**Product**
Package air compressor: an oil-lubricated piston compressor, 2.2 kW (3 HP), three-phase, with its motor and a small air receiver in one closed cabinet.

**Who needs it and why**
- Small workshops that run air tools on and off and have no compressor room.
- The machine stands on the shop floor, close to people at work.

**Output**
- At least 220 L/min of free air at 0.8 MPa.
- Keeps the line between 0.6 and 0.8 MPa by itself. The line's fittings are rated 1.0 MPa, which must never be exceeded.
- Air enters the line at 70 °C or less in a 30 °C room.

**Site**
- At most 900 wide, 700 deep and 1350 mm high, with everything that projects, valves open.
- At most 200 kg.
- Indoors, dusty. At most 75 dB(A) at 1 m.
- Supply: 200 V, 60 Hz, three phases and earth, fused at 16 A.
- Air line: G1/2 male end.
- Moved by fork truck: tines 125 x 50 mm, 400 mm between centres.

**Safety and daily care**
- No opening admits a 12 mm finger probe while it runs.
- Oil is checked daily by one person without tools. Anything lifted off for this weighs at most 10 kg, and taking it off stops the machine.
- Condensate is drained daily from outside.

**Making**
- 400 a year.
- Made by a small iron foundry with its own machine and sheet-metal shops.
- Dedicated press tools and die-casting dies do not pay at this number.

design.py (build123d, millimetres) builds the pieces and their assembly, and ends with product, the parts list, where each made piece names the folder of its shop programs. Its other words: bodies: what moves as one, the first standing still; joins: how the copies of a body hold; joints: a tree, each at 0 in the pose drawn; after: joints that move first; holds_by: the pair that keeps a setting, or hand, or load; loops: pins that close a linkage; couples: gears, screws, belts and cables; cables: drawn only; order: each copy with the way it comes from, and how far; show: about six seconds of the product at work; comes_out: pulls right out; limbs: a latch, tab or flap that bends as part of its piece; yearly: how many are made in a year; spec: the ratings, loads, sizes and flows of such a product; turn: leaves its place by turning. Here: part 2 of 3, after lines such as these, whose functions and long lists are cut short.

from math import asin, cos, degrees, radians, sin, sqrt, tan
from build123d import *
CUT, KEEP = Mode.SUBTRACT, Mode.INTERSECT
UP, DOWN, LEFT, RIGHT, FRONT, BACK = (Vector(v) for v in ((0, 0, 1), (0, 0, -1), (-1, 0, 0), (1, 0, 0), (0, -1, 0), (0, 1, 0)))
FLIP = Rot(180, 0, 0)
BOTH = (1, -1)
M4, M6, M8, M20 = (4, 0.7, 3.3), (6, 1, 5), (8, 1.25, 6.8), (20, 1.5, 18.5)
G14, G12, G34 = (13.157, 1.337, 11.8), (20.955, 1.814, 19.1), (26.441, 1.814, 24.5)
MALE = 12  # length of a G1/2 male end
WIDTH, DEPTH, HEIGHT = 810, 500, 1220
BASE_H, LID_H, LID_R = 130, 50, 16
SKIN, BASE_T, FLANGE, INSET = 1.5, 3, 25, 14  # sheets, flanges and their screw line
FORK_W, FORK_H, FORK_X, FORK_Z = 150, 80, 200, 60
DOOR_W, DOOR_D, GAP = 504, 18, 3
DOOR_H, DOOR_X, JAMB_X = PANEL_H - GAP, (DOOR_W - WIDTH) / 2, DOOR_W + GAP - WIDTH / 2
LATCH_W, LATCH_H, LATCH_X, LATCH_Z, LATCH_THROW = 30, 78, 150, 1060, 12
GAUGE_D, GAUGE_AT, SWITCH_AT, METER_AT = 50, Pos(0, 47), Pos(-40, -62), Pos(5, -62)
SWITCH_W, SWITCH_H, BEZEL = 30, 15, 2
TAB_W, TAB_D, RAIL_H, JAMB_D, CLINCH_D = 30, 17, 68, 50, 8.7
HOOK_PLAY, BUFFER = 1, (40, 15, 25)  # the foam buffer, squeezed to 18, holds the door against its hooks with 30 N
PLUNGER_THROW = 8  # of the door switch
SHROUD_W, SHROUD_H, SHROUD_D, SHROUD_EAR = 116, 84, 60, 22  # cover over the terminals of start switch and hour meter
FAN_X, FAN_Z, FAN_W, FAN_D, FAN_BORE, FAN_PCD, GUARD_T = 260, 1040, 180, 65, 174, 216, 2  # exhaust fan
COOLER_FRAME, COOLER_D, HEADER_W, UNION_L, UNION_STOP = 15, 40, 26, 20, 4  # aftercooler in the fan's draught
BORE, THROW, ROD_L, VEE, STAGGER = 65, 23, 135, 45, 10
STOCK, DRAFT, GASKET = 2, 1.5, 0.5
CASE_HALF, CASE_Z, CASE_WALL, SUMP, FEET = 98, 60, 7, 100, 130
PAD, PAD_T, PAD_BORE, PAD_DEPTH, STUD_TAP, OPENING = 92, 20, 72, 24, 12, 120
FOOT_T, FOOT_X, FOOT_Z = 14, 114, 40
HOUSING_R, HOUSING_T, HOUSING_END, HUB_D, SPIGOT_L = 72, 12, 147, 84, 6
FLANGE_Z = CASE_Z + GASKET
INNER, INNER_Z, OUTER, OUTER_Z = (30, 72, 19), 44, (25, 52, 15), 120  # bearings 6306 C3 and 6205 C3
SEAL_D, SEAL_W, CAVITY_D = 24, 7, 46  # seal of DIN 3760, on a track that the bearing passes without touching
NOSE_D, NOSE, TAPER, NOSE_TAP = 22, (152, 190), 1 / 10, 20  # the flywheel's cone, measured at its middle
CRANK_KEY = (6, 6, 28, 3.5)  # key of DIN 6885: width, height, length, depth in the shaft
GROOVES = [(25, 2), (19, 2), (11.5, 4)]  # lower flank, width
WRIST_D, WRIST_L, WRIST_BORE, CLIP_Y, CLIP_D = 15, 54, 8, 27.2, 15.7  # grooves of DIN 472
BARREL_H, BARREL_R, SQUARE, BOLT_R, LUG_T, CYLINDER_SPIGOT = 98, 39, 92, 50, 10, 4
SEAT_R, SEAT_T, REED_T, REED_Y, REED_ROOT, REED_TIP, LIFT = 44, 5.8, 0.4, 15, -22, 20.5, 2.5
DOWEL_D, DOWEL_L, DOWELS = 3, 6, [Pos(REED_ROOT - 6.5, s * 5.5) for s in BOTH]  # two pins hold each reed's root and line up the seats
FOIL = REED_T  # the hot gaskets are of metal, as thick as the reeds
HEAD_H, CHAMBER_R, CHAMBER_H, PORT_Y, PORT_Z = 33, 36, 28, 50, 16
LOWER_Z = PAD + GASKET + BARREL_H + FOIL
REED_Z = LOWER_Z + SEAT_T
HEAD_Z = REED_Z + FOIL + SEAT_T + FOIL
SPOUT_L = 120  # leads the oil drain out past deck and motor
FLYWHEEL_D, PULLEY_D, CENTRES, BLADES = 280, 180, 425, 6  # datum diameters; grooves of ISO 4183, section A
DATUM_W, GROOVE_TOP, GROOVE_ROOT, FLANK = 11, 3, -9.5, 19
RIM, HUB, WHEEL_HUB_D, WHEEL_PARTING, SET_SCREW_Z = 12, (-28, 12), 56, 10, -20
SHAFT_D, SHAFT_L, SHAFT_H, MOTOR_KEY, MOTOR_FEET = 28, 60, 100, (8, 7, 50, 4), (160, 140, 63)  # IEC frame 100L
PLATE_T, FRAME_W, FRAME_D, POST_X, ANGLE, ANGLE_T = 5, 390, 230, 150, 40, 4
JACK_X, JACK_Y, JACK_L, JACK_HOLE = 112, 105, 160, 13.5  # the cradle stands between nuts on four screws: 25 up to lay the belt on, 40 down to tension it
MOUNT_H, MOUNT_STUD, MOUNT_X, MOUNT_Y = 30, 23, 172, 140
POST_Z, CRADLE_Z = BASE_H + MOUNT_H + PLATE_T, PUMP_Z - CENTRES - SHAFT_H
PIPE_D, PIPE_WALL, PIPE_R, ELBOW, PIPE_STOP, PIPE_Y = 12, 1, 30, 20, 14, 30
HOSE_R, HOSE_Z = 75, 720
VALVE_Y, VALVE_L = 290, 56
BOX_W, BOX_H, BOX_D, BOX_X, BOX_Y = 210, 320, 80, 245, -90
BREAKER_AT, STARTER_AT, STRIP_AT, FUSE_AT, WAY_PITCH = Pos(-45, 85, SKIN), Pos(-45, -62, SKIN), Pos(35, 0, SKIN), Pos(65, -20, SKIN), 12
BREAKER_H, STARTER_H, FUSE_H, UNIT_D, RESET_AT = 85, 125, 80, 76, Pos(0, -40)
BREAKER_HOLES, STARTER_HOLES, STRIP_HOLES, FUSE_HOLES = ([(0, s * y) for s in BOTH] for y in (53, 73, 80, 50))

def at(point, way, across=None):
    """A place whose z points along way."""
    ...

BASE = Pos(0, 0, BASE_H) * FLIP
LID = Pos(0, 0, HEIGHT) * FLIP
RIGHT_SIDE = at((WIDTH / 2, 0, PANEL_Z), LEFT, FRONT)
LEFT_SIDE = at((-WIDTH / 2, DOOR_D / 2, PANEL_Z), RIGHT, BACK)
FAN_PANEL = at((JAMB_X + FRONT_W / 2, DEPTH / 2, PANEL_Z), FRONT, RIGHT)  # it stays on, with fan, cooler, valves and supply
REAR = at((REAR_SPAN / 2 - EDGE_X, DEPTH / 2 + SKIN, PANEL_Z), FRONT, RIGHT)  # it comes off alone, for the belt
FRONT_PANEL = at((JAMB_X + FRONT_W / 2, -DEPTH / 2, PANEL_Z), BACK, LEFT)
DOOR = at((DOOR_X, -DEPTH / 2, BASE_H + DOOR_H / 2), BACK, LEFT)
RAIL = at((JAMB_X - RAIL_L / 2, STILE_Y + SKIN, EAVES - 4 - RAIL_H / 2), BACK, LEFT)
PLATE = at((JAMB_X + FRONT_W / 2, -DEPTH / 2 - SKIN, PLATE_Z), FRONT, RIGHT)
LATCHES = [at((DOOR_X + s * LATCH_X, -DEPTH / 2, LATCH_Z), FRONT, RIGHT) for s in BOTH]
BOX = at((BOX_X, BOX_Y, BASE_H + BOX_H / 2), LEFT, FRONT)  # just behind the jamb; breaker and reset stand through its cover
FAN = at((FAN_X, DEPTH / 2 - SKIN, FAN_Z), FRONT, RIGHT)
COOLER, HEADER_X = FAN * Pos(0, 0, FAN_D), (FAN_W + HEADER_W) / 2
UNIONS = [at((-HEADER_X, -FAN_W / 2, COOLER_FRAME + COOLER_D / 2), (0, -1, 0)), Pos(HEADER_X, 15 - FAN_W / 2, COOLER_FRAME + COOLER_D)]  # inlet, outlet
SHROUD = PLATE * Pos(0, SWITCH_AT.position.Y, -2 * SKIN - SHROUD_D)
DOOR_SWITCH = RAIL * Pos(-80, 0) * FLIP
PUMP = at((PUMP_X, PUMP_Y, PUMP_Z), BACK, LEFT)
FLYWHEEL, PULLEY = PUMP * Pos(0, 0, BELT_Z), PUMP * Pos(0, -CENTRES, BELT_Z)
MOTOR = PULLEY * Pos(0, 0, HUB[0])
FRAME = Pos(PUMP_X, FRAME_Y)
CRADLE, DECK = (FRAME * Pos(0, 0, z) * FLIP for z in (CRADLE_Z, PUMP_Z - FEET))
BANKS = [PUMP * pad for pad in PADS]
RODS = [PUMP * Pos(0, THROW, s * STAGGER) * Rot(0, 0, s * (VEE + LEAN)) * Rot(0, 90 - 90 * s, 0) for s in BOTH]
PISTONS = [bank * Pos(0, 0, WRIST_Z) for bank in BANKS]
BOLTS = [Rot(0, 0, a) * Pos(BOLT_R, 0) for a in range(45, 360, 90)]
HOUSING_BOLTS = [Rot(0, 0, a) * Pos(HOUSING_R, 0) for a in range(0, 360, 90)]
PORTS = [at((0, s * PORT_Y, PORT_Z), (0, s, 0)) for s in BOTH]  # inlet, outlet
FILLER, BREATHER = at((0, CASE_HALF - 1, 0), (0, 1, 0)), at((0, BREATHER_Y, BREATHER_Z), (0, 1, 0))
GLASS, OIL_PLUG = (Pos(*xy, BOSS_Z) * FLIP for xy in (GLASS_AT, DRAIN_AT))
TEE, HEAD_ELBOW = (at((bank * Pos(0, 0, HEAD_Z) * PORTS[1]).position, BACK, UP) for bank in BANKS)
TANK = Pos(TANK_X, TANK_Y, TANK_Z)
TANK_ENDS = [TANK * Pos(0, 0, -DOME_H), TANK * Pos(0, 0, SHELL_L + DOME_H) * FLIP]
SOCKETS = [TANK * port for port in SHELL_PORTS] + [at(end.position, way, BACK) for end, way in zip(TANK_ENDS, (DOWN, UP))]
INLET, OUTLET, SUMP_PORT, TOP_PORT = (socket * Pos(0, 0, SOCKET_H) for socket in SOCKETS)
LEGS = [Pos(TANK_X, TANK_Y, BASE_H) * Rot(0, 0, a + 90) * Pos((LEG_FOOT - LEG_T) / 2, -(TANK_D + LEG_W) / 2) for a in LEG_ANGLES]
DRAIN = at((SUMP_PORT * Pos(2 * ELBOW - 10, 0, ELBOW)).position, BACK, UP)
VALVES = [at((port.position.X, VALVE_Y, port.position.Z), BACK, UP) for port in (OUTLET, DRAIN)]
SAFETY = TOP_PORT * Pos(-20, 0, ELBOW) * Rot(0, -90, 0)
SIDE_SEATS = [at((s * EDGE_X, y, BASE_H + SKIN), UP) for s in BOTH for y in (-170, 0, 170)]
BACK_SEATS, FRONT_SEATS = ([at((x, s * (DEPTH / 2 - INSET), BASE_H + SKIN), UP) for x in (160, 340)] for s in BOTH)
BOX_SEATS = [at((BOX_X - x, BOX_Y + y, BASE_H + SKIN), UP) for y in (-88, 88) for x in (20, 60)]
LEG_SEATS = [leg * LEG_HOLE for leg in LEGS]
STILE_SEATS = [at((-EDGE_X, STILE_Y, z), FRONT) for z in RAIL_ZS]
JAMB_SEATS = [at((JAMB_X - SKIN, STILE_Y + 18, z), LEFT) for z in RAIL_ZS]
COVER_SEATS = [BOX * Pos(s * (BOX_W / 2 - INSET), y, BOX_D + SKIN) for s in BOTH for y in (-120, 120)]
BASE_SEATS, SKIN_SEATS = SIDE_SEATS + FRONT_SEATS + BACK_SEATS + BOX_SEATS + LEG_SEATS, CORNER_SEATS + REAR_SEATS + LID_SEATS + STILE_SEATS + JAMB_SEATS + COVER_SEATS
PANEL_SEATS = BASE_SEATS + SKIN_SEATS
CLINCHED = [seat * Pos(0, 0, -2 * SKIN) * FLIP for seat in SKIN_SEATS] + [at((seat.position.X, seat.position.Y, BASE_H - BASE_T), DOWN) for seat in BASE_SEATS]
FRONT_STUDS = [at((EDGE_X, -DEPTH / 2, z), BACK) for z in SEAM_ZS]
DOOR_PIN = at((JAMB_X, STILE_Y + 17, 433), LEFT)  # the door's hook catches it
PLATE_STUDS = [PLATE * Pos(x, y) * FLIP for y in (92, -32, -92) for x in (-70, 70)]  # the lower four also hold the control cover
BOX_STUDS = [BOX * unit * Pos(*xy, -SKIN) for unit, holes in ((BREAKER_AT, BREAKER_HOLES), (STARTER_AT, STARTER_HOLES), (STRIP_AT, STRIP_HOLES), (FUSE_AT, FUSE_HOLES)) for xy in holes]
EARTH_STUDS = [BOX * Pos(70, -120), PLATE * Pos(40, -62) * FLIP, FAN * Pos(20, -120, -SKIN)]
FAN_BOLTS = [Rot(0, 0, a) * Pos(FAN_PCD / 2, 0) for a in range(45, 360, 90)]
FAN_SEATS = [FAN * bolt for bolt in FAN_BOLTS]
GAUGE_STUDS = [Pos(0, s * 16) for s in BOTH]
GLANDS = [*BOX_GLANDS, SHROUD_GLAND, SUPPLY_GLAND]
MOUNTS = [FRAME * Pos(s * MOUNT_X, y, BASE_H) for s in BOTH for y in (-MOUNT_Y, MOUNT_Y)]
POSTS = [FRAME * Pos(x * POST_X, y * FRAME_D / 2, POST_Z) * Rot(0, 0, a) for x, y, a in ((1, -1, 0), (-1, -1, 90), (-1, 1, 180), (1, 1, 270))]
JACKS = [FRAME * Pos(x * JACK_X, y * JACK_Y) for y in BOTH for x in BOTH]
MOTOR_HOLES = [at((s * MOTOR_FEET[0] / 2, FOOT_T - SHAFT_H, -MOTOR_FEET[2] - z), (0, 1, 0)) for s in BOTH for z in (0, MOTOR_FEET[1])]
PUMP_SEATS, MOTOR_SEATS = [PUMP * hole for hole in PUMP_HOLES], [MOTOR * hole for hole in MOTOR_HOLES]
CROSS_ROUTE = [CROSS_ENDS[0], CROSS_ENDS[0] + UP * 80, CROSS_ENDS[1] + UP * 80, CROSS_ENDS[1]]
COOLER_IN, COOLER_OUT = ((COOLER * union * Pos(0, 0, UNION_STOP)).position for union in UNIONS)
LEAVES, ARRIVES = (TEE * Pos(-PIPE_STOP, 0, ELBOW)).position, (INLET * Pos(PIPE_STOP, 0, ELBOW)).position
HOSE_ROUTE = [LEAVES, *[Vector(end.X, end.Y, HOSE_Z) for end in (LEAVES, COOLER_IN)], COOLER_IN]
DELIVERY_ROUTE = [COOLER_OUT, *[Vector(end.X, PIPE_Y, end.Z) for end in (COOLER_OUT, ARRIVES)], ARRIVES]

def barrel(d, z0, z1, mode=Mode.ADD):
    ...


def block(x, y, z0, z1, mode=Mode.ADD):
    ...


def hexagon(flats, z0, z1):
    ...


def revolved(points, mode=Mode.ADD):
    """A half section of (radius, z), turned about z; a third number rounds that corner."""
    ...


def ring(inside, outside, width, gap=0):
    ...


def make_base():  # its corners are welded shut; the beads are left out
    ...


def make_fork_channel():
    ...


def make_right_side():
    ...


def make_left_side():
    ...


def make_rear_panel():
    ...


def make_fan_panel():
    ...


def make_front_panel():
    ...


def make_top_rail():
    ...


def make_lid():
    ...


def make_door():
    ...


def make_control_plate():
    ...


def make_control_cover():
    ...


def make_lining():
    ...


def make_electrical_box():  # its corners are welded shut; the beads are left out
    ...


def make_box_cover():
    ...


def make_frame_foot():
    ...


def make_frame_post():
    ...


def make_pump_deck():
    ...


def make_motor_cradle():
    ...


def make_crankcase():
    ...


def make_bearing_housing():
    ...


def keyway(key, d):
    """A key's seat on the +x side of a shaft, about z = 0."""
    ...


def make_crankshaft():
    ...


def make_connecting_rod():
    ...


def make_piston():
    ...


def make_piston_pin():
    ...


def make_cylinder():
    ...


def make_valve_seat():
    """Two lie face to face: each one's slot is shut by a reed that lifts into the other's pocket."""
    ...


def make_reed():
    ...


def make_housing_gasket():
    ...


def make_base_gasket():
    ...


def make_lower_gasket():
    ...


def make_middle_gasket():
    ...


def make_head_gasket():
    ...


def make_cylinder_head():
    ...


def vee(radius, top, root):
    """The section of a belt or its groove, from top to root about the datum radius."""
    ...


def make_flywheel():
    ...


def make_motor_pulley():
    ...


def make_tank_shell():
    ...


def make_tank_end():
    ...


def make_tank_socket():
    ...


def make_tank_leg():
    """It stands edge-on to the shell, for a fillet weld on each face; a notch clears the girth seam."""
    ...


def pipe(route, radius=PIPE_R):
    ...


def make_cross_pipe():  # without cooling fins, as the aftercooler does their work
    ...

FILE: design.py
def make_delivery_pipe():
    return pipe(DELIVERY_ROUTE)


# ---------------------------------------------------------------- bought parts
def screw(d, length, flats, head, socket=False, rim=0):
    with BuildPart() as part:
        barrel(d, -length, 0)
        if rim:
            barrel(rim, 0, 1.1)
        if socket:
            barrel(flats, 0, head)
        else:
            hexagon(flats, 0, head)
    return part.part

def nut(d, flats, height, collar=0):
    with BuildPart() as part:
        hexagon(flats, 0, height)
        if collar:
            barrel(0.9 * flats, height, collar)
        Hole(d / 2)
    return part.part


def make_clinch_nut():
    with BuildPart() as part:
        revolved([(3, -0.9), (CLINCH_D / 2, -0.9), (CLINCH_D / 2, 0), (5.5, 0), (5.5, 4), (3, 4)])
    return part.part


def stud(d, z0, z1):
    with BuildPart() as part:
        barrel(d, z0, z1)
    return part.part


def races(bore, outside, width):
    split = bore + 0.32 * (outside - bore)
    return ring(bore, split, width), ring(split + 0.6, outside, width)


def plug(thread, length, flats, head, bore=0):
    with BuildPart() as part:
        add(screw(thread[0], length, flats, head))
        if bore:
            Hole(bore / 2)
    return part.part


def make_belt():
    big, small = FLYWHEEL_D / 2, PULLEY_D / 2
    s = (big - small) / CENTRES
    c = sqrt(1 - s * s)
    top, low = (big * c, -big * s), (small * c, -CENTRES - small * s)
    with BuildPart() as part:
        with BuildLine() as path:
            ThreePointArc((-top[0], top[1]), (0, big), top)
            Line(top, low)
            ThreePointArc(low, (0, -CENTRES - small), (-low[0], low[1]))
            Line((-low[0], low[1]), (-top[0], top[1]))
        with BuildSketch(Plane((0, 0, 0), x_dir=(-c, -s, 0), z_dir=(-s, c, 0))):
            Polygon(*vee(big, GROOVE_TOP, -5), align=None)
        sweep(path=path.wire())
    return part.part


def make_motor():
    with BuildPart() as part:
        revolved([(15.5, -40), (15.5, -4), (45, -4), (82, -25), (82, -240), (97, -240), (97, -300), (75, -320), (0, -320), (0, -40)])
        with Locations([Rot(0, 0, a) * Pos(87, 0) for a in range(-20, 201, 20)]):
            block(14, 4, -235, -35)
        with Locations([(s * 72, FOOT_T / 2 - SHAFT_H) for s in BOTH]):
            block(52, FOOT_T, -222, -44)
        with Locations([(s * 55, -72) for s in BOTH]):
            block(16, 40, -222, -44)
        with Locations((-105, 15)):  # terminal box
            block(60, 90, -170, -70)
        with Locations(MOTOR_HOLES):
            Hole(6, FOOT_T)
    return part.part


def make_motor_shaft():
    with BuildPart() as part:
        barrel(30, -39, 0)
        barrel(SHAFT_D - 0.02, 0, SHAFT_L)
        with Locations((0, 0, SHAFT_L / 2)):
            add(keyway(MOTOR_KEY, SHAFT_D), mode=CUT)
    return part.part


def make_mount():
    with BuildPart() as part:
        barrel(40, 0, MOUNT_H)
        barrel(M8[0], -MOUNT_STUD, MOUNT_H + MOUNT_STUD)
    return part.part


def make_air_filter():
    with BuildPart() as part:
        revolved([(7, -MALE), (G12[0] / 2, -MALE), (G12[0] / 2, 0), (14, 0), (14, 10), (55, 12), (55, 40), (46, 54), (16, 58), (0, 58), (0, 55), (45, 51), (52, 39), (52, 15), (7, 13)])
        block(24, 4, 58, 68)
        with Locations(at((0, 0, 28), (0, 1, 0))):
            barrel(22, 51, 64)
            barrel(18, 0, 64, CUT)
    return part.part


def fitting(body, branches, bore=PIPE_D):
    """A G1/2 male end, a body, and a compression nut or a female end on each branch."""
    with BuildPart() as part:
        add(screw(G12[0], MALE, 24, 7))
        barrel(body, 7, ELBOW + 12)
        with Locations([Pos(0, 0, ELBOW) * Rot(0, a, 0) for a in branches]):
            hexagon(bore + 7, 0, 2 * ELBOW - 10)
            barrel(bore, PIPE_STOP, 2 * ELBOW, CUT)
            barrel(PIPE_D - 2 * PIPE_WALL, 0, PIPE_STOP, CUT)
        barrel(PIPE_D - 2 * PIPE_WALL, -MALE, ELBOW + 5, CUT)
    return part.part


def make_hose():
    with BuildPart() as part:
        with Locations([end - HOSE_ROUTE[0] for end in (LEAVES, COOLER_IN)]):  # ferrules
            add(Pos(0, 0, -50) * ring(PIPE_D - 1, 17, 25))
        add(pipe(HOSE_ROUTE, HOSE_R))
    return part.part


def make_aftercooler():
    """A frame for the fan, and finned tubes between two headers."""
    top = COOLER_FRAME + COOLER_D
    with BuildPart() as part:
        block(FAN_W, FAN_W, 0, COOLER_FRAME)
        Hole(FAN_BORE / 2)
        with Locations(FAN_BOLTS):
            Hole(M4[0] / 2)
        with GridLocations(6, 0, 29, 1):
            block(0.5, FAN_W, COOLER_FRAME, top)
        with GridLocations(2 * HEADER_X, 0, 2, 1):
            block(HEADER_W, FAN_W, COOLER_FRAME - 5, top)
            block(HEADER_W - 6, FAN_W - 6, COOLER_FRAME - 2, top - 3, CUT)
        with Locations([at((0, y, top - COOLER_D / 2), RIGHT) for y in range(-75, 76, 30)]):
            barrel(PIPE_D, -FAN_W / 2, FAN_W / 2)
            barrel(PIPE_D - 2 * PIPE_WALL, -HEADER_X, HEADER_X, CUT)
        with Locations(UNIONS):
            hexagon(PIPE_D + 7, 0, UNION_L)
            barrel(PIPE_D, UNION_STOP, UNION_L, CUT)
            barrel(PIPE_D - 2 * PIPE_WALL, -UNION_STOP, UNION_STOP, CUT)
    return part.part


def make_spout():
    with BuildPart() as part:
        add(plug(G14, 10, 17, SPOUT_L, 8))
        barrel(G14[0], SPOUT_L - 13, SPOUT_L, CUT)
    return part.part


def nipple_length(port):
    return VALVE_Y - VALVE_L / 2 - port.position.Y + 2 * MALE


def make_valve_body():
    with BuildPart() as part:
        hexagon(26, -VALVE_L / 2, VALVE_L / 2)
        barrel(34, -14, 14)
        Sphere(12, mode=CUT)
        Hole(7)
        with Locations(Rot(0, 0, 0), FLIP):
            barrel(G12[0], VALVE_L / 2 - MALE - 2, VALVE_L / 2, CUT)
        with Locations(Rot(0, 90, 0)):
            barrel(8, 0, 20, CUT)
    return part.part


def make_valve_lever():
    with BuildPart() as part:
        Sphere(11.95)
        with Locations(Rot(90, 0, 0)):
            Hole(7)
        with Locations(Rot(0, 90, 0)):
            barrel(7.9, 9, 25)
        with Locations((25, -37)):
            block(4, 90, -7, 7)
    return part.part

def make_pressure_switch():
    with BuildPart() as part:
        add(screw(G12[0], MALE, 30, 36))
        block(95, 60, 36, 105)
        fillet(part.edges().filter_by(Axis.Z).group_by(Axis.Z)[-1], 8)
        barrel(8, -MALE, ELBOW + 5, CUT)
        with Locations(TOP_PORT.inverse() * SAFETY):
            barrel(20, -10, 0)
            barrel(G14[0], -11, 0, CUT)
            barrel(6, -20, 0, CUT)
    return part.part


def make_safety_valve():
    with BuildPart() as part:
        add(screw(G14[0], 9, 17, 12))
        barrel(14, 12, 36)
        barrel(4, 36, 44)
        with Locations(Pos(0, 0, 52) * Rot(90, 0, 0)):
            Torus(9, 1)
    return part.part

def make_gauge():
    with BuildPart() as part:
        barrel(GAUGE_D, -26, 0)
        barrel(GAUGE_D + 5, 0, 5)
        barrel(GAUGE_D - 3, 0, 5, CUT)
        barrel(2, -5, 0, CUT)
        with PolarLocations(19.5, 11, -45, 270, endpoint=True):
            block(5, 0.8, -0.3, 0, CUT)
        barrel(10, -42, -26)
        with Locations(GAUGE_STUDS):
            barrel(M4[0], -36, -26)
    return part.part


def make_gauge_needle():
    with BuildPart() as part:
        with BuildSketch(Plane.XY.offset(1)):
            Circle(2.5)
            Trapezoid(2, 20, 88, align=(Align.CENTER, Align.MIN), rotation=135)
        extrude(amount=0.6)
        barrel(1.9, -5, 1)
    return part.part


def make_gauge_clamp():
    with BuildPart() as part:
        block(18, GAUGE_D + 12, -30, -SKIN)
        block(18, GAUGE_D + 8, -28, 0, CUT)
        Hole(5.5)
        with Locations(GAUGE_STUDS):
            Hole(2.25)
    return part.part


def snap_case(width, height, depth, window):
    """A panel unit's case: bezel, body, a barb on each side, and a window for what moves or shows."""
    with BuildPart() as part:
        block(width, height, 0, BEZEL)
        block(width - 2 * BEZEL, height - 2 * BEZEL, -depth, 0)
        x = width / 2 - BEZEL
        with BuildSketch(Plane.XZ):
            Polygon((x, -SKIN - 5), (x + 0.7, -SKIN), (-x - 0.7, -SKIN), (-x, -SKIN - 5), align=None)
        extrude(amount=height / 4, both=True)
        block(width - 4 * BEZEL, height - 3.5 * BEZEL, -window, BEZEL, CUT)
    return part.part


def make_latch_slide():
    top, length, back = LATCH_H / 2 - 1.75 * BEZEL, LATCH_H - 3.5 * BEZEL - LATCH_THROW, -DOOR_D - 2 * SKIN - HOOK_PLAY
    tail = top - length - LATCH_THROW - 0.5  # behind the frame, it shuts the gap that the slide needs for its travel
    with BuildPart() as part:
        with BuildSketch(Plane.YZ):
            Polygon((top - length, 1), (top - length, -8.5), (tail, -8.5), (tail, -11), (top - length, -11), (top - length, -14), (top - 12, -14), (top - 12, back - 13), (top - 1, back - 13), (top + 10, back - 1), (top + 10, back), (top, back), (top, 1), align=None)
        extrude(amount=LATCH_W / 2 - 2 * BEZEL - 0.1, both=True)
        with Locations((0, top - length / 2)):  # finger well
            block(LATCH_W - 6 * BEZEL, length - 10, -11, 1, CUT)
    return part.part


def make_rocker():
    x = SWITCH_W / 2 - 2 * BEZEL - 0.6
    with BuildPart() as part:
        with BuildSketch(Plane.XZ):
            Polygon((-x, -2), (x, -2), (x, 5), (0, 3), (-x, 2.5), align=None)
        extrude(amount=SWITCH_H / 2 - 1.75 * BEZEL - 0.1, both=True)
    return part.part


def make_plunger():
    with BuildPart() as part:
        block(10, SWITCH_H - 3.5 * BEZEL - 0.2, -PLUNGER_THROW - 4, DOOR_D)
    return part.part


def terminal_unit(width, height, depth, holes):
    with BuildPart() as part:
        block(width, height, 0, depth)
        block(14, 2 * holes[0][1] + 14, 0, 3)
        with Locations(holes):
            Hole(2.25)
    return part.part


def make_breaker():
    with BuildPart() as part:
        add(terminal_unit(54, BREAKER_H, UNIT_D, BREAKER_HOLES))
        block(40, 10, UNIT_D, UNIT_D + 16)  # handle
    return part.part


def make_starter():
    with BuildPart() as part:
        add(terminal_unit(54, STARTER_H, UNIT_D, STARTER_HOLES))
        with Locations(RESET_AT):
            barrel(10, UNIT_D, UNIT_D + 12)
    return part.part


def make_terminal_strip():
    with BuildPart() as part:
        add(terminal_unit(30, 12 * WAY_PITCH, 14, STRIP_HOLES))
        with GridLocations(0, WAY_PITCH, 1, 13):
            block(30, 2, 0, 22)
        with GridLocations(16, WAY_PITCH, 2, 12):
            barrel(7, 14, 17)
    return part.part


def make_fan():
    with BuildPart() as part:
        with BuildSketch():
            RectangleRounded(FAN_W, FAN_W, 10)
            Circle(FAN_BORE / 2, mode=CUT)
            with Locations(FAN_BOLTS):
                Circle(2.5, mode=CUT)
        extrude(amount=FAN_D)
        barrel(76, 0, 10)
        with PolarLocations(0, 2):
            block(FAN_W, 6, 0, 4)
    return part.part


def make_impeller():
    with BuildPart() as part:
        barrel(76, 10.2, 54)
        with PolarLocations(FAN_BORE / 2 - 28, 5), Locations(Pos(0, 0, FAN_D / 2) * Rot(55, 0, 0)):
            Box(50, 2, 40)
    return part.part


def make_fan_guard():
    with BuildPart() as part:
        with BuildSketch():
            for radius in range(FAN_BORE // 2 + 1, 0, -8):
                Circle(radius)
                Circle(radius - GUARD_T, mode=CUT)
            with PolarLocations(0, 2, 45, 180):
                Rectangle(FAN_PCD, GUARD_T)
            with Locations(FAN_BOLTS):
                Circle(4.5)
                Circle(2.25, mode=CUT)
        extrude(amount=GUARD_T)
    return part.part


def make_buffer():
    with BuildPart() as part:
        block(*BUFFER[:2], 0, BUFFER[2])
    return part.part


def make_gland():
    with BuildPart() as part:
        add(screw(M20[0], 10, 24, 5))
        barrel(22, 5, 28)
        Hole(5.5)
    return part.part


if __name__ == "__main__":
    nut4, nut6, nut8, nut10 = nut(4, 7, 3.2, 5), nut(6, 10, 5.2, 7), nut(8, 13, 6.8, 9.2), nut(10, 16, 8.4, 11.4)
    panel_screw, washer8, washer10, cap8 = screw(6, 12, 10, 6.6, rim=14.2), ring(8.1, 14.8, 1.6), ring(10.5, 20, 2), screw(8, 25, 13, 5.3)
    lining, channel, post, seat, reed = make_lining(), make_fork_channel(), make_frame_post(), make_valve_seat(), make_reed()
    stack = [bank * bolt for bank in BANKS for bolt in BOLTS]
    nut_seats = PUMP_SEATS + MOTOR_SEATS

    def copies(piece, places, *local):
        return [place * spot * piece for place in places for spot in local or [Pos()]]

    assembly = Compound(children=[
        BASE * make_base(),  # Base-1
        *copies(channel, [Pos(s * FORK_X, 0, FORK_Z - FORK_H / 2 - BASE_T) for s in BOTH]),  # Fork channel
        RIGHT_SIDE * make_right_side(),  # Right side-1
        LEFT_SIDE * make_left_side(),  # Left side-1
        REAR * make_rear_panel(),  # Rear panel-1
        FAN_PANEL * make_fan_panel(),  # Fan panel-1
        FRONT_PANEL * make_front_panel(),  # Front panel-1
        RAIL * make_top_rail(),  # Top rail-1
        LID * make_lid(),  # Lid-1
        DOOR * make_door(),  # Door-1
        DOOR_PIN * stud(6, 0, 12),  # Door pin-1
        *copies(lining, [DOOR * Pos(0, -60), RIGHT_SIDE, LID * Rot(0, 0, 90)], Pos(0, 0, SKIN)),  # Lining
        DOOR * Pos(0, (DOOR_H - RAIL_H) / 2, SKIN) * make_buffer(),  # Door buffer-1
        *copies(snap_case(LATCH_W, LATCH_H, 8, 8), LATCHES),  # Latch
        *copies(make_latch_slide(), LATCHES),  # Latch slide
        PLATE * make_control_plate(),  # Control plate-1
        SHROUD * make_control_cover(),  # Control cover-1
        DOOR_SWITCH * snap_case(SWITCH_W, SWITCH_H, 30, 14),  # Door switch-1
        DOOR_SWITCH * make_plunger(),  # Door plunger-1
        PLATE * GAUGE_AT * make_gauge(),  # Gauge-1
        PLATE * GAUGE_AT * make_gauge_needle(),  # Gauge needle-1
        PLATE * GAUGE_AT * stud(GAUGE_D - 3, 3, 4.5),  # Gauge glass-1
        PLATE * GAUGE_AT * make_gauge_clamp(),  # Gauge clamp-1
        PLATE * SWITCH_AT * snap_case(SWITCH_W, SWITCH_H, 24, 5),  # Start switch-1
        PLATE * SWITCH_AT * make_rocker(),  # Start rocker-1
        PLATE * METER_AT * snap_case(SWITCH_W, SWITCH_H, 34, -1),  # Hour meter-1
        *copies(panel_screw, PANEL_SEATS),  # Panel screw
        *copies(make_clinch_nut(), CLINCHED),  # Clinch nut
        *copies(stud(6, 0, 12), FRONT_STUDS + EARTH_STUDS, Pos(0, 0, SKIN)),  # Stud M6
        *copies(ring(6.4, 12, SKIN), EARTH_STUDS, Pos(0, 0, SKIN)),  # Earth lug
        *copies(ring(6.4, 11, 0.7), EARTH_STUDS, Pos(0, 0, 2 * SKIN)),  # Lock washer M6
        *copies(nut6, FRONT_STUDS + [place * Pos(0, 0, 0.7) for place in EARTH_STUDS], Pos(0, 0, 2 * SKIN)),  # Lock nut M6
        *copies(stud(4, 0, 10), PLATE_STUDS + BOX_STUDS, Pos(0, 0, SKIN)),  # Stud M4
        *copies(nut4, PLATE_STUDS[:2], Pos(0, 0, 2 * SKIN)),  # Lock nut M4
        *copies(nut4, PLATE_STUDS[2:], Pos(0, 0, 3 * SKIN)),  # Lock nut M4
        *copies(nut4, BOX_STUDS, Pos(0, 0, SKIN + 3)),  # Lock nut M4
        *copies(nut4, [PLATE * GAUGE_AT * spot for spot in GAUGE_STUDS], Pos(0, 0, -30) * FLIP),  # Lock nut M4
        *copies(screw(4, 80, 7, 4, socket=True), FAN_SEATS, Pos(0, 0, -SKIN - GUARD_T) * FLIP),  # Fan screw
        FAN * Pos(0, 0, -SKIN - GUARD_T) * make_fan_guard(),  # Fan guard-1
        FAN * make_fan(),  # Fan-1
        FAN * make_impeller(),  # Fan impeller-1
        BOX * make_electrical_box(),  # Electrical box-1
        BOX * Pos(0, 0, BOX_D) * make_box_cover(),  # Box cover-1
        BOX * BREAKER_AT * make_breaker(),  # Breaker-1
        BOX * STARTER_AT * make_starter(),  # Starter-1
        BOX * STRIP_AT * make_terminal_strip(),  # Terminal strip-1
        BOX * FUSE_AT * terminal_unit(18, FUSE_H, 58, FUSE_HOLES),  # Fuse-1
        *copies(make_gland(), GLANDS),  # Cable gland
        *copies(nut(20, 26, 6), GLANDS, Pos(0, 0, -SKIN) * FLIP),  # Gland nut
        *copies(make_mount(), MOUNTS),  # Rubber mount
        *copies(nut8, MOUNTS, Pos(0, 0, -BASE_T) * FLIP),  # Lock nut M8
        *copies(nut8, MOUNTS, Pos(0, 0, MOUNT_H + PLATE_T)),  # Lock nut M8
        FRAME * Pos(0, 0, POST_Z - PLATE_T) * make_frame_foot(),  # Frame foot-1
        *copies(post, POSTS),  # Frame post
        DECK * make_pump_deck(),  # Pump deck-1
        CRADLE * make_motor_cradle(),  # Motor cradle-1
        *copies(screw(12, JACK_L, 18, 7.5), JACKS, Pos(0, 0, POST_Z - PLATE_T) * FLIP),  # Jack screw
        *copies(nut(12, 18, 10.8), JACKS, Pos(0, 0, POST_Z)),  # Nut M12
        *copies(nut(12, 18, 10.8), JACKS, Pos(0, 0, CRADLE_Z - PLATE_T - 2.5) * FLIP),  # Nut M12
        *copies(ring(13, 24, 2.5), JACKS, Pos(0, 0, CRADLE_Z - PLATE_T) * FLIP),  # Washer M12
        *copies(ring(13, 24, 2.5), JACKS, Pos(0, 0, CRADLE_Z)),  # Washer M12
        *copies(nut(12, 18, 10.8, 14.4), JACKS, Pos(0, 0, CRADLE_Z + 2.5)),  # Lock nut M12
        *copies(screw(10, 35, 16, 6.4), nut_seats, Pos(0, 0, -FOOT_T - PLATE_T) * FLIP),  # Foot bolt
        *copies(washer10, nut_seats),  # Washer M10
        *copies(nut10, nut_seats, Pos(0, 0, 2)),  # Lock nut M10
        MOTOR * make_motor(),  # Motor-1
        MOTOR * make_motor_shaft(),  # Motor shaft-1
        MOTOR * Pos(0, 0, SHAFT_L / 2) * keyway(MOTOR_KEY, SHAFT_D),  # Motor key-1
        PULLEY * make_motor_pulley(),  # Motor pulley-1
        PULLEY * at((SHAFT_D / 2 + MOTOR_KEY[1] - MOTOR_KEY[3] + 8, 0, SET_SCREW_Z), RIGHT) * stud(8, -8, 0),  # Set screw-1
        FLYWHEEL * make_belt(),  # Belt-1
        FLYWHEEL * make_flywheel(),  # Flywheel-1
        PUMP * Pos(0, 0, sum(NOSE) / 2) * keyway(CRANK_KEY, NOSE_D),  # Flywheel key-1
        FLYWHEEL * Pos(0, 0, HUB[1]) * ring(8.4, 28, 5),  # Flywheel washer-1
        FLYWHEEL * Pos(0, 0, HUB[1] + 5) * ring(8.4, 15, 0.8),  # Lock washer M8-1
        FLYWHEEL * Pos(0, 0, HUB[1] + 5.8) * cap8,  # Flywheel screw-1
        PUMP * make_crankcase(),  # Crankcase-1
        PUMP * Pos(0, 0, CASE_Z) * make_housing_gasket(),  # Housing gasket-1
        PUMP * make_bearing_housing(),  # Bearing housing-1
        *copies(cap8, [PUMP * bolt for bolt in HOUSING_BOLTS], Pos(0, 0, FLANGE_Z + HOUSING_T + 1.6)),  # Housing screw
        *copies(washer8, [PUMP * bolt for bolt in HOUSING_BOLTS], Pos(0, 0, FLANGE_Z + HOUSING_T)),  # Spring washer M8
        PUMP * make_crankshaft(),  # Crankshaft-1
        PUMP * Pos(0, 0, INNER_Z) * races(*INNER)[0],  # Main bearing inner ring-1
        PUMP * Pos(0, 0, INNER_Z) * races(*INNER)[1],  # Main bearing outer ring-1
        PUMP * Pos(0, 0, OUTER_Z) * races(*OUTER)[0],  # End bearing inner ring-1
        PUMP * Pos(0, 0, OUTER_Z) * races(*OUTER)[1],  # End bearing outer ring-1
        PUMP * Pos(0, 0, OUTER_Z + OUTER[2]) * ring(23.9, 30, 1.2, 4),  # Shaft circlip-1
        PUMP * Pos(0, 0, HOUSING_END - SEAL_W) * ring(SEAL_D, OUTER[1], SEAL_W),  # Shaft seal-1
        PUMP * FILLER * plug(G12, MALE, 27, 20),  # Filler cap-1
        PUMP * GLASS * plug(G34, 10, 32, 8),  # Sight glass-1
        PUMP * OIL_PLUG * make_spout(),  # Oil spout-1
        PUMP * OIL_PLUG * Pos(0, 0, SPOUT_L) * plug(G14, 10, 17, 6),  # Oil plug-1
        PUMP * BREATHER * plug(G14, 8, 17, 22, 5),  # Breather-1
        *copies(make_connecting_rod(), RODS),  # Connecting rod
        *copies(make_piston(), PISTONS),  # Piston
        *copies(make_piston_pin(), PISTONS, Rot(90, 0, 0)),  # Piston pin
        *copies(ring(12.3, CLIP_D, 1, 4), PISTONS, *[Rot(s * 90, 0, 0) * Pos(0, 0, CLIP_Y) for s in BOTH]),  # Pin circlip
        *copies(ring(BORE - 5.4, BORE, 2, 0.2), PISTONS, *[Location((0, 0, z), 180 * k) for k, (z, _) in enumerate(GROOVES[:2])]),  # Compression ring
        *copies(ring(BORE - 5.4, BORE, 4, 0.2), PISTONS, Location((0, 0, GROOVES[2][0]), 45)),  # Oil ring
        *copies(make_base_gasket(), BANKS, Pos(0, 0, PAD)),  # Base gasket
        *copies(make_cylinder(), BANKS, Location((0, 0, PAD + GASKET), 45)),  # Cylinder
        *copies(stud(8, -32, 0), stack, Pos(0, 0, PAD + 22)),  # Cylinder stud
        *copies(washer8, stack, Pos(0, 0, PAD + GASKET + LUG_T)),  # Spring washer M8
        *copies(nut(8, 13, 6.8), stack, Pos(0, 0, PAD + GASKET + LUG_T + 1.6)),  # Nut M8
        *copies(make_lower_gasket(), BANKS, Pos(0, 0, LOWER_Z - FOIL)),  # Lower gasket
        *copies(seat, BANKS, Pos(0, 0, LOWER_Z), Pos(0, 0, HEAD_Z - FOIL) * FLIP),  # Valve seat
        *copies(make_middle_gasket(), BANKS, Pos(0, 0, REED_Z)),  # Middle gasket
        *copies(reed, BANKS, *[Pos(0, s * REED_Y, REED_Z) for s in BOTH]),  # Reed
        *copies(stud(DOWEL_D, 0, DOWEL_L), BANKS, *[Pos(0, s * REED_Y, REED_Z - DOWEL_L / 2) * dowel for s in BOTH for dowel in DOWELS]),  # Reed pin

        *copies(make_head_gasket(), BANKS, Pos(0, 0, HEAD_Z - FOIL)),  # Head gasket
        *copies(make_cylinder_head(), BANKS, Pos(0, 0, HEAD_Z)),  # Cylinder head
        *copies(washer8, stack, Pos(0, 0, HEAD_Z + HEAD_H)),  # Spring washer M8
        *copies(screw(8, 60, 13, 8, socket=True), stack, Pos(0, 0, HEAD_Z + HEAD_H + 1.6)),  # Head screw
        *copies(make_air_filter(), BANKS, Pos(0, 0, HEAD_Z) * PORTS[0]),  # Air filter
        HEAD_ELBOW * fitting(22, [90]),  # Head elbow-1
        TEE * fitting(22, [90, -90]),  # Head tee-1
        Pos(CROSS_ROUTE[0]) * make_cross_pipe(),  # Cross pipe-1

        Pos(HOSE_ROUTE[0]) * make_hose(),  # Discharge hose-1
        COOLER * make_aftercooler(),  # Aftercooler-1
        Pos(DELIVERY_ROUTE[0]) * make_delivery_pipe(),  # Delivery pipe-1
        TANK * make_tank_shell(),  # Tank shell-1
        *copies(make_tank_end(), TANK_ENDS),  # Tank end
        *copies(make_tank_socket(), SOCKETS),  # Tank socket
        *copies(make_tank_leg(), LEGS),  # Tank leg
        INLET * fitting(27, [90]),  # Check valve-1
        SUMP_PORT * fitting(26, [90], G12[0]),  # Drain elbow-1
        OUTLET * Pos(0, 0, -MALE) * ring(15, G12[0], nipple_length(OUTLET)),  # Outlet nipple-1
        DRAIN * Pos(0, 0, -MALE) * ring(15, G12[0], nipple_length(DRAIN)),  # Drain nipple-1
        *copies(make_valve_body(), VALVES),  # Ball valve
        *copies(make_valve_lever(), VALVES),  # Valve lever
        TOP_PORT * make_pressure_switch(),  # Pressure switch-1
        SAFETY * make_safety_valve(),  # Safety valve-1
    ])


# ---------------------------------------------------------------- the product
IVORY, GREY, IRON, ZINC, BLACK = "#e9e7e0 paint", "dark grey paint", "#3d5f78 paint", "zinc steel", "black plastic"
MADE = {
    ("steel DC01", IVORY): "Right side, Left side, Rear panel, Fan panel, Front panel, Top rail, Lid, Door, Control plate, Control cover, Electrical box, Box cover",
    ("mild steel S235", IVORY): "Base, Fork channel",
    ("mild steel S235", GREY): "Frame foot, Frame post, Pump deck, Motor cradle, Tank shell, Tank end, Tank socket, Tank leg",
    ("cast iron", IRON): "Crankcase, Bearing housing, Cylinder, Cylinder head, Flywheel, Motor pulley",
    ("ductile iron", "steel"): "Crankshaft",
    ("aluminium A356", "aluminium"): "Connecting rod, Piston",
    ("case-hardening steel 16MnCr5", "steel"): "Piston pin",
    ("steel C45", "steel"): "Valve seat",
    ("stainless spring steel 301", "stainless steel"): "Reed",
    ("card", "#5d7f66 plastic"): "Housing gasket, Base gasket",  # oil-proof jointing paper
    ("aluminium 1050-H14", "aluminium"): "Lower gasket, Middle gasket, Head gasket",  # with a sealing film of PTFE, good for 260 C
    ("foam", "dark grey foam"): "Lining",
    ("copper", "copper"): "Cross pipe, Delivery pipe",
}
STANDARD = {
    **{f"Lock nut {size}": f"ISO10511 {size}" for size in ("M4", "M6", "M8", "M10", "M12")}, "Clinch nut": "CLINCH M6", "Nut M8": "ISO4032 M8", "Washer M10": "ISO7089 M10",
    "Jack screw": f"ISO4017 M12x{JACK_L}", "Nut M12": "ISO4032 M12", "Washer M12": "ISO7089 M12", "Reed pin": f"ISO2338 {DOWEL_D}x{DOWEL_L}",
    "Foot bolt": "ISO4017 M10x35", "Housing screw": "ISO4017 M8x25", "Flywheel screw": "ISO4017 M8x25",
    "Head screw": "ISO4762 M8x60", "Fan screw": "ISO4762 M4x80",
    "Cylinder stud": "ROD M8x32", "Set screw": "ISO4026 M8x8",  # both are set in thread locker, which is left out
}


def thread(size, z0, z1, male=True, place=Pos()):
    return {"male": male, "d": size[0], "pitch": size[1], "from": (place * Pos(0, 0, z0)).position, "to": (place * Pos(0, 0, z1)).position}


def bought(name, material, finish=None, *threads, **more):
    return {"bought": name, "material": material, "finish": finish or material, "threads": list(threads), **more}


def named(piece, last, first=1):
    return [f"{piece}-{k}" for k in range(first, last + 1)]


def put(copies, way=None, travel=0, **how):
    return {"put": [copies] if isinstance(copies, str) else copies, **({"from": way, "travel": travel} if way else {}), **how}


def group(name, *steps):
    return {"group": name, "steps": list(steps)}


def axis_of(place):
    return place.z_axis.direction


def fitted(piece, places, first, travel, way=1):
    """A step for each run of copies that go in the same way, along their seats."""
    runs = {}
    for k, place in enumerate(places, first):
        runs.setdefault(tuple(round(way * v, 4) + 0 for v in axis_of(place)), []).append(f"{piece}-{k}")
    return [put(names, list(along), travel) for along, names in runs.items()]


PIPE_END = thread(G12, 0, -MALE)  # every pipe thread is made up with sealant, which is left out
MOTOR_NAME, LATCH_NAME = "induction motor IEC 100L B3, three-phase 200 V 2.2 kW, 4 poles, with fan", "flush slide latch 30 x 78, snap-in, sprung, with tail that shuts the gap below its slide"
GAUGE_NAME, SWITCH_NAME = "panel pressure gauge 50 mm, 0 to 1.5 MPa", "rocker switch 250 V 6 A with lamp, snap-in"
DOOR_SWITCH_NAME = "door interlock switch 250 V 6 A, sprung plunger, positive opening, snap-in, sealed, with lead"
VALVE_NAME, FAN_NAME = "ball valve G1/2, 16 bar", "axial fan 180 x 180 x 65, 200 V 45 W, 11 m3/min"
pieces = {name: {"folder": name.lower().replace(" ", "_"), "material": material, "finish": finish} for (material, finish), names in MADE.items() for name in names.split(", ")}
pieces |= {name: {"bought": size} for name, size in STANDARD.items()}
pieces["Reed"]["flexible"] = True
pieces |= {
    "Motor": bought(MOTOR_NAME, "aluminium", GREY, grams=26000), "Motor shaft": bought(MOTOR_NAME, "steel"),
    "Motor key": bought("parallel key DIN 6885 A 8 x 7 x 50", "steel"), "Flywheel key": bought("parallel key DIN 6885 A 6 x 6 x 28", "steel"),
    "Stud M6": bought("flangeless weld stud M6 x 12", "steel", None, thread(M6, 1, 12)), "Stud M4": bought("flangeless weld stud M4 x 10", "steel", None, thread(M4, 1, 10)),
    "Door pin": bought("plain weld stud 6 x 12", "steel"), "Fuse": bought("fuse holder 10 x 38 with screw feet and 4 A fuse", "PA6 V0", "light grey plastic", grams=70),
    **{f"Lock washer {size}": bought(f"toothed lock washer DIN 6798 A {size}", "spring steel", ZINC) for size in ("M6", "M8")},
    "Spring washer M8": bought("spring lock washer DIN 128 A 8", "spring steel", ZINC),  # drawn flat and closed
    "Panel screw": bought("serrated flange screw DIN 6921 M6 x 12", "steel", ZINC, thread(M6, 0, -12)),  # its teeth lock it and earth the panel through the coat
    "Fan": bought(FAN_NAME, "aluminium", "black paint", grams=1400), "Fan impeller": bought(FAN_NAME, "PBT-GF30", BLACK),
    "Fan guard": bought("wire finger guard for a 180 mm fan", "steel", "chrome"), "Door buffer": bought("EPDM foam strip 15 x 25, self-adhesive", "foam", "dark grey foam"),
    "Breaker": bought("circuit breaker 3-pole D16, 10 kA, with screw feet", "PA6 V0", "light grey plastic", grams=380),
    "Flywheel washer": bought("hardened washer 8.4 x 28 x 5", "steel", ZINC), "Belt": bought("V-belt A61", "rubber", "black rubber"),
    **{f"{bearing} bearing {race} ring": bought(f"ball bearing {size}", "steel") for race in ("inner", "outer")
       for bearing, size in (("Main", "6306 C3, 30 x 72 x 19"), ("End", "6205 C3, 25 x 52 x 15"))},
    "Shaft circlip": bought("circlip DIN 471 25 x 1.2", "spring steel", "blackened steel", flexible=True),
    "Pin circlip": bought("circlip DIN 472 15 x 1", "spring steel", "blackened steel", flexible=True),
    "Compression ring": bought("piston ring 65 x 2", "cast iron", "blackened steel", flexible=True),
    "Oil ring": bought("oil scraper piston ring 65 x 4", "cast iron", "blackened steel", flexible=True),
    "Shaft seal": bought("radial shaft seal 24 x 52 x 7", "rubber NBR", "black rubber"),
    "Filler cap": bought("oil filler plug G1/2 with NBR O-ring", "PA6", "#c0281e plastic", PIPE_END),
    "Sight glass": bought("oil sight glass G3/4 with NBR O-ring", "PA6", "clear", thread(G34, 0, -10)),
    "Oil plug": bought("drain plug G1/4", "steel", ZINC, thread(G14, 0, -10)), "Breather": bought("breather G1/4", "brass", None, thread(G14, 0, -8)),
    "Oil spout": bought(f"hexagon extension G1/4 x {SPOUT_L}, male and female", "brass", None, thread(G14, 0, -10), thread(G14, SPOUT_L, SPOUT_L - 12, False)),
    "Discharge hose": bought("convoluted PTFE hose DN10 x 550, stainless braid, 12 mm standpipe ends, 260 C", "PTFE", "stainless steel", flexible=True, grams=200),
    "Aftercooler": bought("finned aftercooler for a 180 mm fan, 16 bar, 250 C, 12 mm compression unions", "aluminium", None,
                          *[thread(M4, 0, COOLER_FRAME, False, bolt) for bolt in FAN_BOLTS], grams=1500),
    "Air filter": bought("intake filter silencer G1/2, paper element", "steel", "black paint", PIPE_END, grams=300),
    "Head elbow": bought("compression elbow G1/2 x 12", "brass", None, PIPE_END), "Head tee": bought("compression tee G1/2 x 12 x 12", "brass", None, PIPE_END),
    "Check valve": bought("angle check valve G1/2 x 12 with unloader port", "brass", None, PIPE_END),
    "Drain elbow": bought("street elbow G1/2", "brass", None, PIPE_END, thread(G12, PIPE_STOP, 2 * ELBOW - 10, False, Pos(0, 0, ELBOW) * Rot(0, 90, 0))),
    **{name: bought(f"pipe nipple G1/2 x {length:.0f}", "brass", None, thread(G12, MALE + 2, 0), thread(G12, length - MALE - 2, length))
       for name, length in (("Outlet nipple", nipple_length(OUTLET)), ("Drain nipple", nipple_length(DRAIN)))},
    "Ball valve": bought(VALVE_NAME, "brass", None, *[thread(G12, s * VALVE_L / 2, s * (VALVE_L / 2 - MALE - 2), False) for s in BOTH]),
    "Valve lever": bought(VALVE_NAME, "brass", "#c0281e plastic"),
    "Pressure switch": bought("pressure switch 0.6 to 0.8 MPa, 250 V, with manifold and unloader", "zinc", BLACK, PIPE_END, thread(G14, 0, -10, False, TOP_PORT.inverse() * SAFETY), grams=550),
    "Safety valve": bought("safety valve G1/4, 0.9 MPa, with pull ring", "brass", None, thread(G14, 0, -9)),
    "Rubber mount": bought("rubber mount 40 x 30, 40 Shore A, studs M8 x 23", "rubber NR", "black rubber", thread(M8, 0, -MOUNT_STUD), thread(M8, MOUNT_H, MOUNT_H + MOUNT_STUD)),
    "Latch": bought(LATCH_NAME, "PA6", BLACK), "Latch slide": bought(LATCH_NAME, "PA6", "light grey plastic"),
    "Gauge": bought(GAUGE_NAME, "steel", "white paint", *[thread(M4, -26, -36, place=spot) for spot in GAUGE_STUDS], grams=90),
    "Gauge needle": bought(GAUGE_NAME, "aluminium", "black paint"), "Gauge glass": bought(GAUGE_NAME, "acrylic", "clear"),
    "Gauge clamp": bought("U-clamp for a 50 mm panel gauge", "steel", ZINC),
    "Start switch": bought(SWITCH_NAME, "PA6", BLACK), "Start rocker": bought(SWITCH_NAME, "PC", "#2f9e4f plastic"),
    "Door switch": bought(DOOR_SWITCH_NAME, "PA6 V0", BLACK), "Door plunger": bought(DOOR_SWITCH_NAME, "PA6 V0", "#c0281e plastic"),
    "Hour meter": bought("miniature hour meter 200 V 1 W, snap-in", "PC", BLACK),
    "Starter": bought("magnetic starter 200 V 12 A: contactor and thermal overload relay", "PA6-GF30 V0", "grey plastic", grams=600),
    "Terminal strip": bought("terminal strip, 12 ways, 600 V 20 A", "PA6 V0", BLACK), "Earth lug": bought("ring terminal M6 for the earth wire", "copper"),
    "Cable gland": bought("cable gland M20 with strain relief", "PA6", BLACK, thread(M20, 0, -10)), "Gland nut": bought("gland lock nut M20", "PA6", BLACK, thread(M20, 0, 6, False)),
}

NUT_HOSTS = ["Right side-1"] * 3 + ["Left side-1"] * 3 + ["Fan panel-1"] * 3 + ["Lid-1"] * 4 + ["Top rail-1"] * 2 + ["Front panel-1"] * 2 + ["Electrical box-1"] * 4 + ["Base-1"] * len(BASE_SEATS)


def screws(seats, *further):
    first = PANEL_SEATS.index(seats[0]) + 1
    return put(named("Panel screw", first + len(seats) - 1, first), path=[axis_of(seats[0]) * 14, *further])


def clinched(host):
    return [put(f"Clinch nut-{k}", axis_of(seat), 6) for k, (seat, name) in enumerate(zip(CLINCHED, NUT_HOSTS), 1) if name == host]


def piston_steps(k):
    return group(f"piston {k}", put(f"Piston-{k}"), put([*named("Compression ring", 2 * k, 2 * k - 1), f"Oil ring-{k}"], axis_of(BANKS[k - 1]), 30),
                 put(f"Connecting rod-{k}", -axis_of(BANKS[k - 1]), 50), put(f"Piston pin-{k}", FRONT, 65),
                 put(f"Pin circlip-{2 * k - 1}", BACK, 10), put(f"Pin circlip-{2 * k}", FRONT, 10))


def valve_steps(k):
    layers = (named("Reed pin", 4 * k, 4 * k - 3), f"Middle gasket-{k}", named("Reed", 2 * k, 2 * k - 1), f"Valve seat-{2 * k}")
    return group(f"valves {k}", put(f"Valve seat-{2 * k - 1}"), *[put(names, axis_of(BANKS[k - 1]), 10) for names in layers])


def cylinder_steps(k):
    up, four = axis_of(BANKS[k - 1]), range(4 * k - 3, 4 * k + 1)
    sideways = [(BANKS[k - 1] * bolt).x_axis.direction * 30 for bolt in BOLTS]
    return [put([f"Cylinder stud-{n}" for n in four], up, 15), put(f"Base gasket-{k}", up, 100), put(f"Cylinder-{k}", up, 100),
            *[put(f"Spring washer M8-{n + 4}", path=[up * 13, out]) for n, out in zip(four, sideways)],
            *[put(f"Nut M8-{n}", path=[up * 11, out]) for n, out in zip(four, sideways)],
            *[put(name, up, 20) for name in (f"Lower gasket-{k}", f"@valves {k}", f"Head gasket-{k}", f"Cylinder head-{k}", [f"Spring washer M8-{n + 12}" for n in four])],
            put([f"Head screw-{n}" for n in four], up, 65)]


DOOR_PIVOT, TILT = (DOOR_X, 2 * SKIN - DEPTH / 2, BASE_H + 2 * SKIN), 12
order = [
    put("Base-1"), *[put(f"Clinch nut-{k}", path=[DOWN * 6, (LEFT if seat.position.X > 0 else RIGHT) * 30, DOWN * BASE_H]) for k, seat in enumerate(BASE_SEATS, len(SKIN_SEATS) + 1)],
    put(named("Fork channel", 2), DOWN, BASE_H),
    group("frame", put("Frame foot-1"), put(named("Frame post", 4), UP, 30), put("Pump deck-1", UP, 40), put(named("Jack screw", 4), DOWN, JACK_L + 5),
          *[put(names, path=[UP * JACK_L, FRONT * DEPTH]) for names in (named("Nut M12", 4), named("Nut M12", 8, 5), named("Washer M12", 4))]),
    put(named("Rubber mount", 4), UP, 25), put(named("Lock nut M8", 4), DOWN, 25), put("@frame", UP, 25), put(named("Lock nut M8", 8, 5), UP, 25),
    group("motor", put("Motor cradle-1"), put(["Motor-1", "Motor shaft-1"], UP, 20), put(named("Foot bolt", 8, 5), DOWN, 40),
          *[put(f"{part}-{k}", path=[UP * rise, (LEFT if k < 7 else RIGHT) * 40]) for part, rise in (("Washer M10", 17), ("Lock nut M10", 15)) for k in range(5, 9)],
          put("Motor key-1", LEFT, 10), put("Motor pulley-1", BACK, 65), put("Set screw-1", LEFT, 15)),
    put("@motor", path=[UP * 55, FRONT * 400]),
    *[put(named(part, k + 1, k), path=[UP * 48, way * 200]) for part, first in (("Washer M12", 5), ("Lock nut M12", 1)) for k, way in ((first, BACK), (first + 2, FRONT))],
    group("crank", put("Bearing housing-1"), put(["Main bearing inner ring-1", "Main bearing outer ring-1"], FRONT, 25), put("Crankshaft-1", FRONT, 150),
          put(["End bearing inner ring-1", "End bearing outer ring-1"], BACK, 75), put("Shaft circlip-1", BACK, 60), put("Shaft seal-1", BACK, 55)),
    piston_steps(1), piston_steps(2), valve_steps(1), valve_steps(2),
    group("pump", put("Crankcase-1"), *[put(f"@piston {k}", path=[bank.x_axis.direction * -10 * s, axis_of(bank) * 170]) for k, bank, s in zip((1, 2), BANKS, BOTH)],
          put("Housing gasket-1", BACK, 10), put("@crank", BACK, 90), put(named("Spring washer M8", 4), BACK, 10), put(named("Housing screw", 4), BACK, 28),
          *cylinder_steps(1), *cylinder_steps(2), put(["Filler cap-1", "Breather-1"], UP, 15), put(["Sight glass-1", "Oil spout-1", *named("Air filter", 2)], FRONT, 15), put("Oil plug-1", FRONT, 15),
          put(["Head elbow-1", "Head tee-1"], BACK, 15), put("Cross pipe-1", UP, 20),
          put("Flywheel key-1", LEFT, 10), put("Flywheel-1", BACK, 45), put("Flywheel washer-1", BACK, 10), put("Lock washer M8-1", BACK, 10), put("Flywheel screw-1", BACK, 27)),
    put("@pump", UP, 30), put(named("Foot bolt", 4), DOWN, 40),
    *[put(f"{part}-{k}", path=[UP * rise, (LEFT if k < 3 else RIGHT) * 200]) for part, rise in (("Washer M10", 18), ("Lock nut M10", 16)) for k in range(1, 5)],
    put("Belt-1", in_place="wound"),  # an endless belt, laid on with the cradle raised and tensioned by lowering it
    group("receiver", put("Tank shell-1"), put("Tank end-1", DOWN, 20), put("Tank end-2", UP, 20), *fitted("Tank socket", SOCKETS, 1, 10),
          *[put(f"Tank leg-{k}", -leg.y_axis.direction, 20) for k, leg in enumerate(LEGS, 1)], put("Check valve-1", LEFT, 15), put("Drain elbow-1", DOWN, 15),
          put(["Outlet nipple-1", "Drain nipple-1"], BACK, 15), put("Pressure switch-1", UP, 15), put("Safety valve-1", axis_of(SAFETY), 12)),
    put("@receiver", UP, 20), *[screws([seat], leg.y_axis.direction * -70, UP * HEIGHT) for seat, leg in zip(LEG_SEATS, LEGS)],
    group("box", put("Electrical box-1"), *[put(named("Clinch nut", k + 1, k), path=[RIGHT * 6, way * 30, LEFT * 30]) for k, way in ((18, BACK), (20, FRONT))],
          *[put(names, LEFT, 110) for names in ([*named("Stud M4", 14, 7), "Stud M6-4"], ["Breaker-1", "Starter-1", "Terminal strip-1", "Fuse-1", "Earth lug-1"], "Lock washer M6-1",
                                                [*named("Lock nut M4", 14, 7), "Lock nut M6-4"])],
          put(named("Cable gland", 6), UP, 12), *[put(f"Gland nut-{k}", path=[DOWN * 12, (FRONT if k < 4 else BACK) * 25, LEFT * 80]) for k in range(1, 7)]),
    put("@box", UP, 20), screws(BOX_SEATS[:2], BACK * 25, LEFT * 100, UP * HEIGHT), screws(BOX_SEATS[2:], FRONT * 25, LEFT * 100, UP * HEIGHT),
    put("Box cover-1", LEFT, 15), screws(COVER_SEATS),
    group("right side", put("Right side-1"), *clinched("Right side-1"), put("Lining-2", LEFT, 30)), put("@right side", RIGHT, 40),
    group("left side", put("Left side-1"), *clinched("Left side-1")), put("@left side", LEFT, 40), screws(SIDE_SEATS[:3], LEFT * 20, UP * HEIGHT), screws(SIDE_SEATS[3:], RIGHT * 20, UP * HEIGHT),
    group("controls", put("Control plate-1"), *[put(names, BACK, 14) for names in ([*named("Stud M4", 6), "Stud M6-5"], "Earth lug-2", "Lock washer M6-2", "Lock nut M6-5")],
          put(["Gauge-1", "Gauge needle-1", "Gauge glass-1"], FRONT, 45),
          put("Gauge clamp-1", BACK, 45), put(named("Lock nut M4", 16, 15), BACK, 8), put(["Start switch-1", "Start rocker-1"], FRONT, 30), put("Hour meter-1", FRONT, 40)),
    group("control cover", put("Control cover-1"), put("Cable gland-7", DOWN, 12), put("Gland nut-7", path=[UP * 12, FRONT * SHROUD_D])),
    group("front", put("Front panel-1"), put(named("Stud M6", 3), BACK, 60), put("Door pin-1", LEFT, 15), *clinched("Front panel-1"), put("@controls", FRONT, 45),
          put("@control cover", BACK, 45), put(named("Lock nut M4", 6), BACK, 10)),
    put("@front", FRONT, 70), put(named("Lock nut M6", 3), path=[BACK * 14, LEFT * 20, BACK * 20, UP * HEIGHT]), screws(FRONT_SEATS, UP * 400, BACK * 30, UP * 700),
    group("rail", put("Top rail-1"), *clinched("Top rail-1"), put(["Door switch-1", "Door plunger-1"], FRONT, 35)),
    put("@rail", path=[BACK * 45, RIGHT * 30, UP * 100]), screws(STILE_SEATS), screws(JAMB_SEATS),
    group("fan panel", put("Fan panel-1"), *[put(name, FRONT, 14) for name in ("Stud M6-6", "Earth lug-3", "Lock washer M6-3", "Lock nut M6-6")],
          *clinched("Fan panel-1"), put("Cable gland-8", BACK, 12), put("Gland nut-8", FRONT, 10), put("Fan guard-1", BACK, 10),
          put(["Fan-1", "Fan impeller-1"], FRONT, 30), put("Aftercooler-1", FRONT, 10), put(named("Fan screw", 4), BACK, 85)),
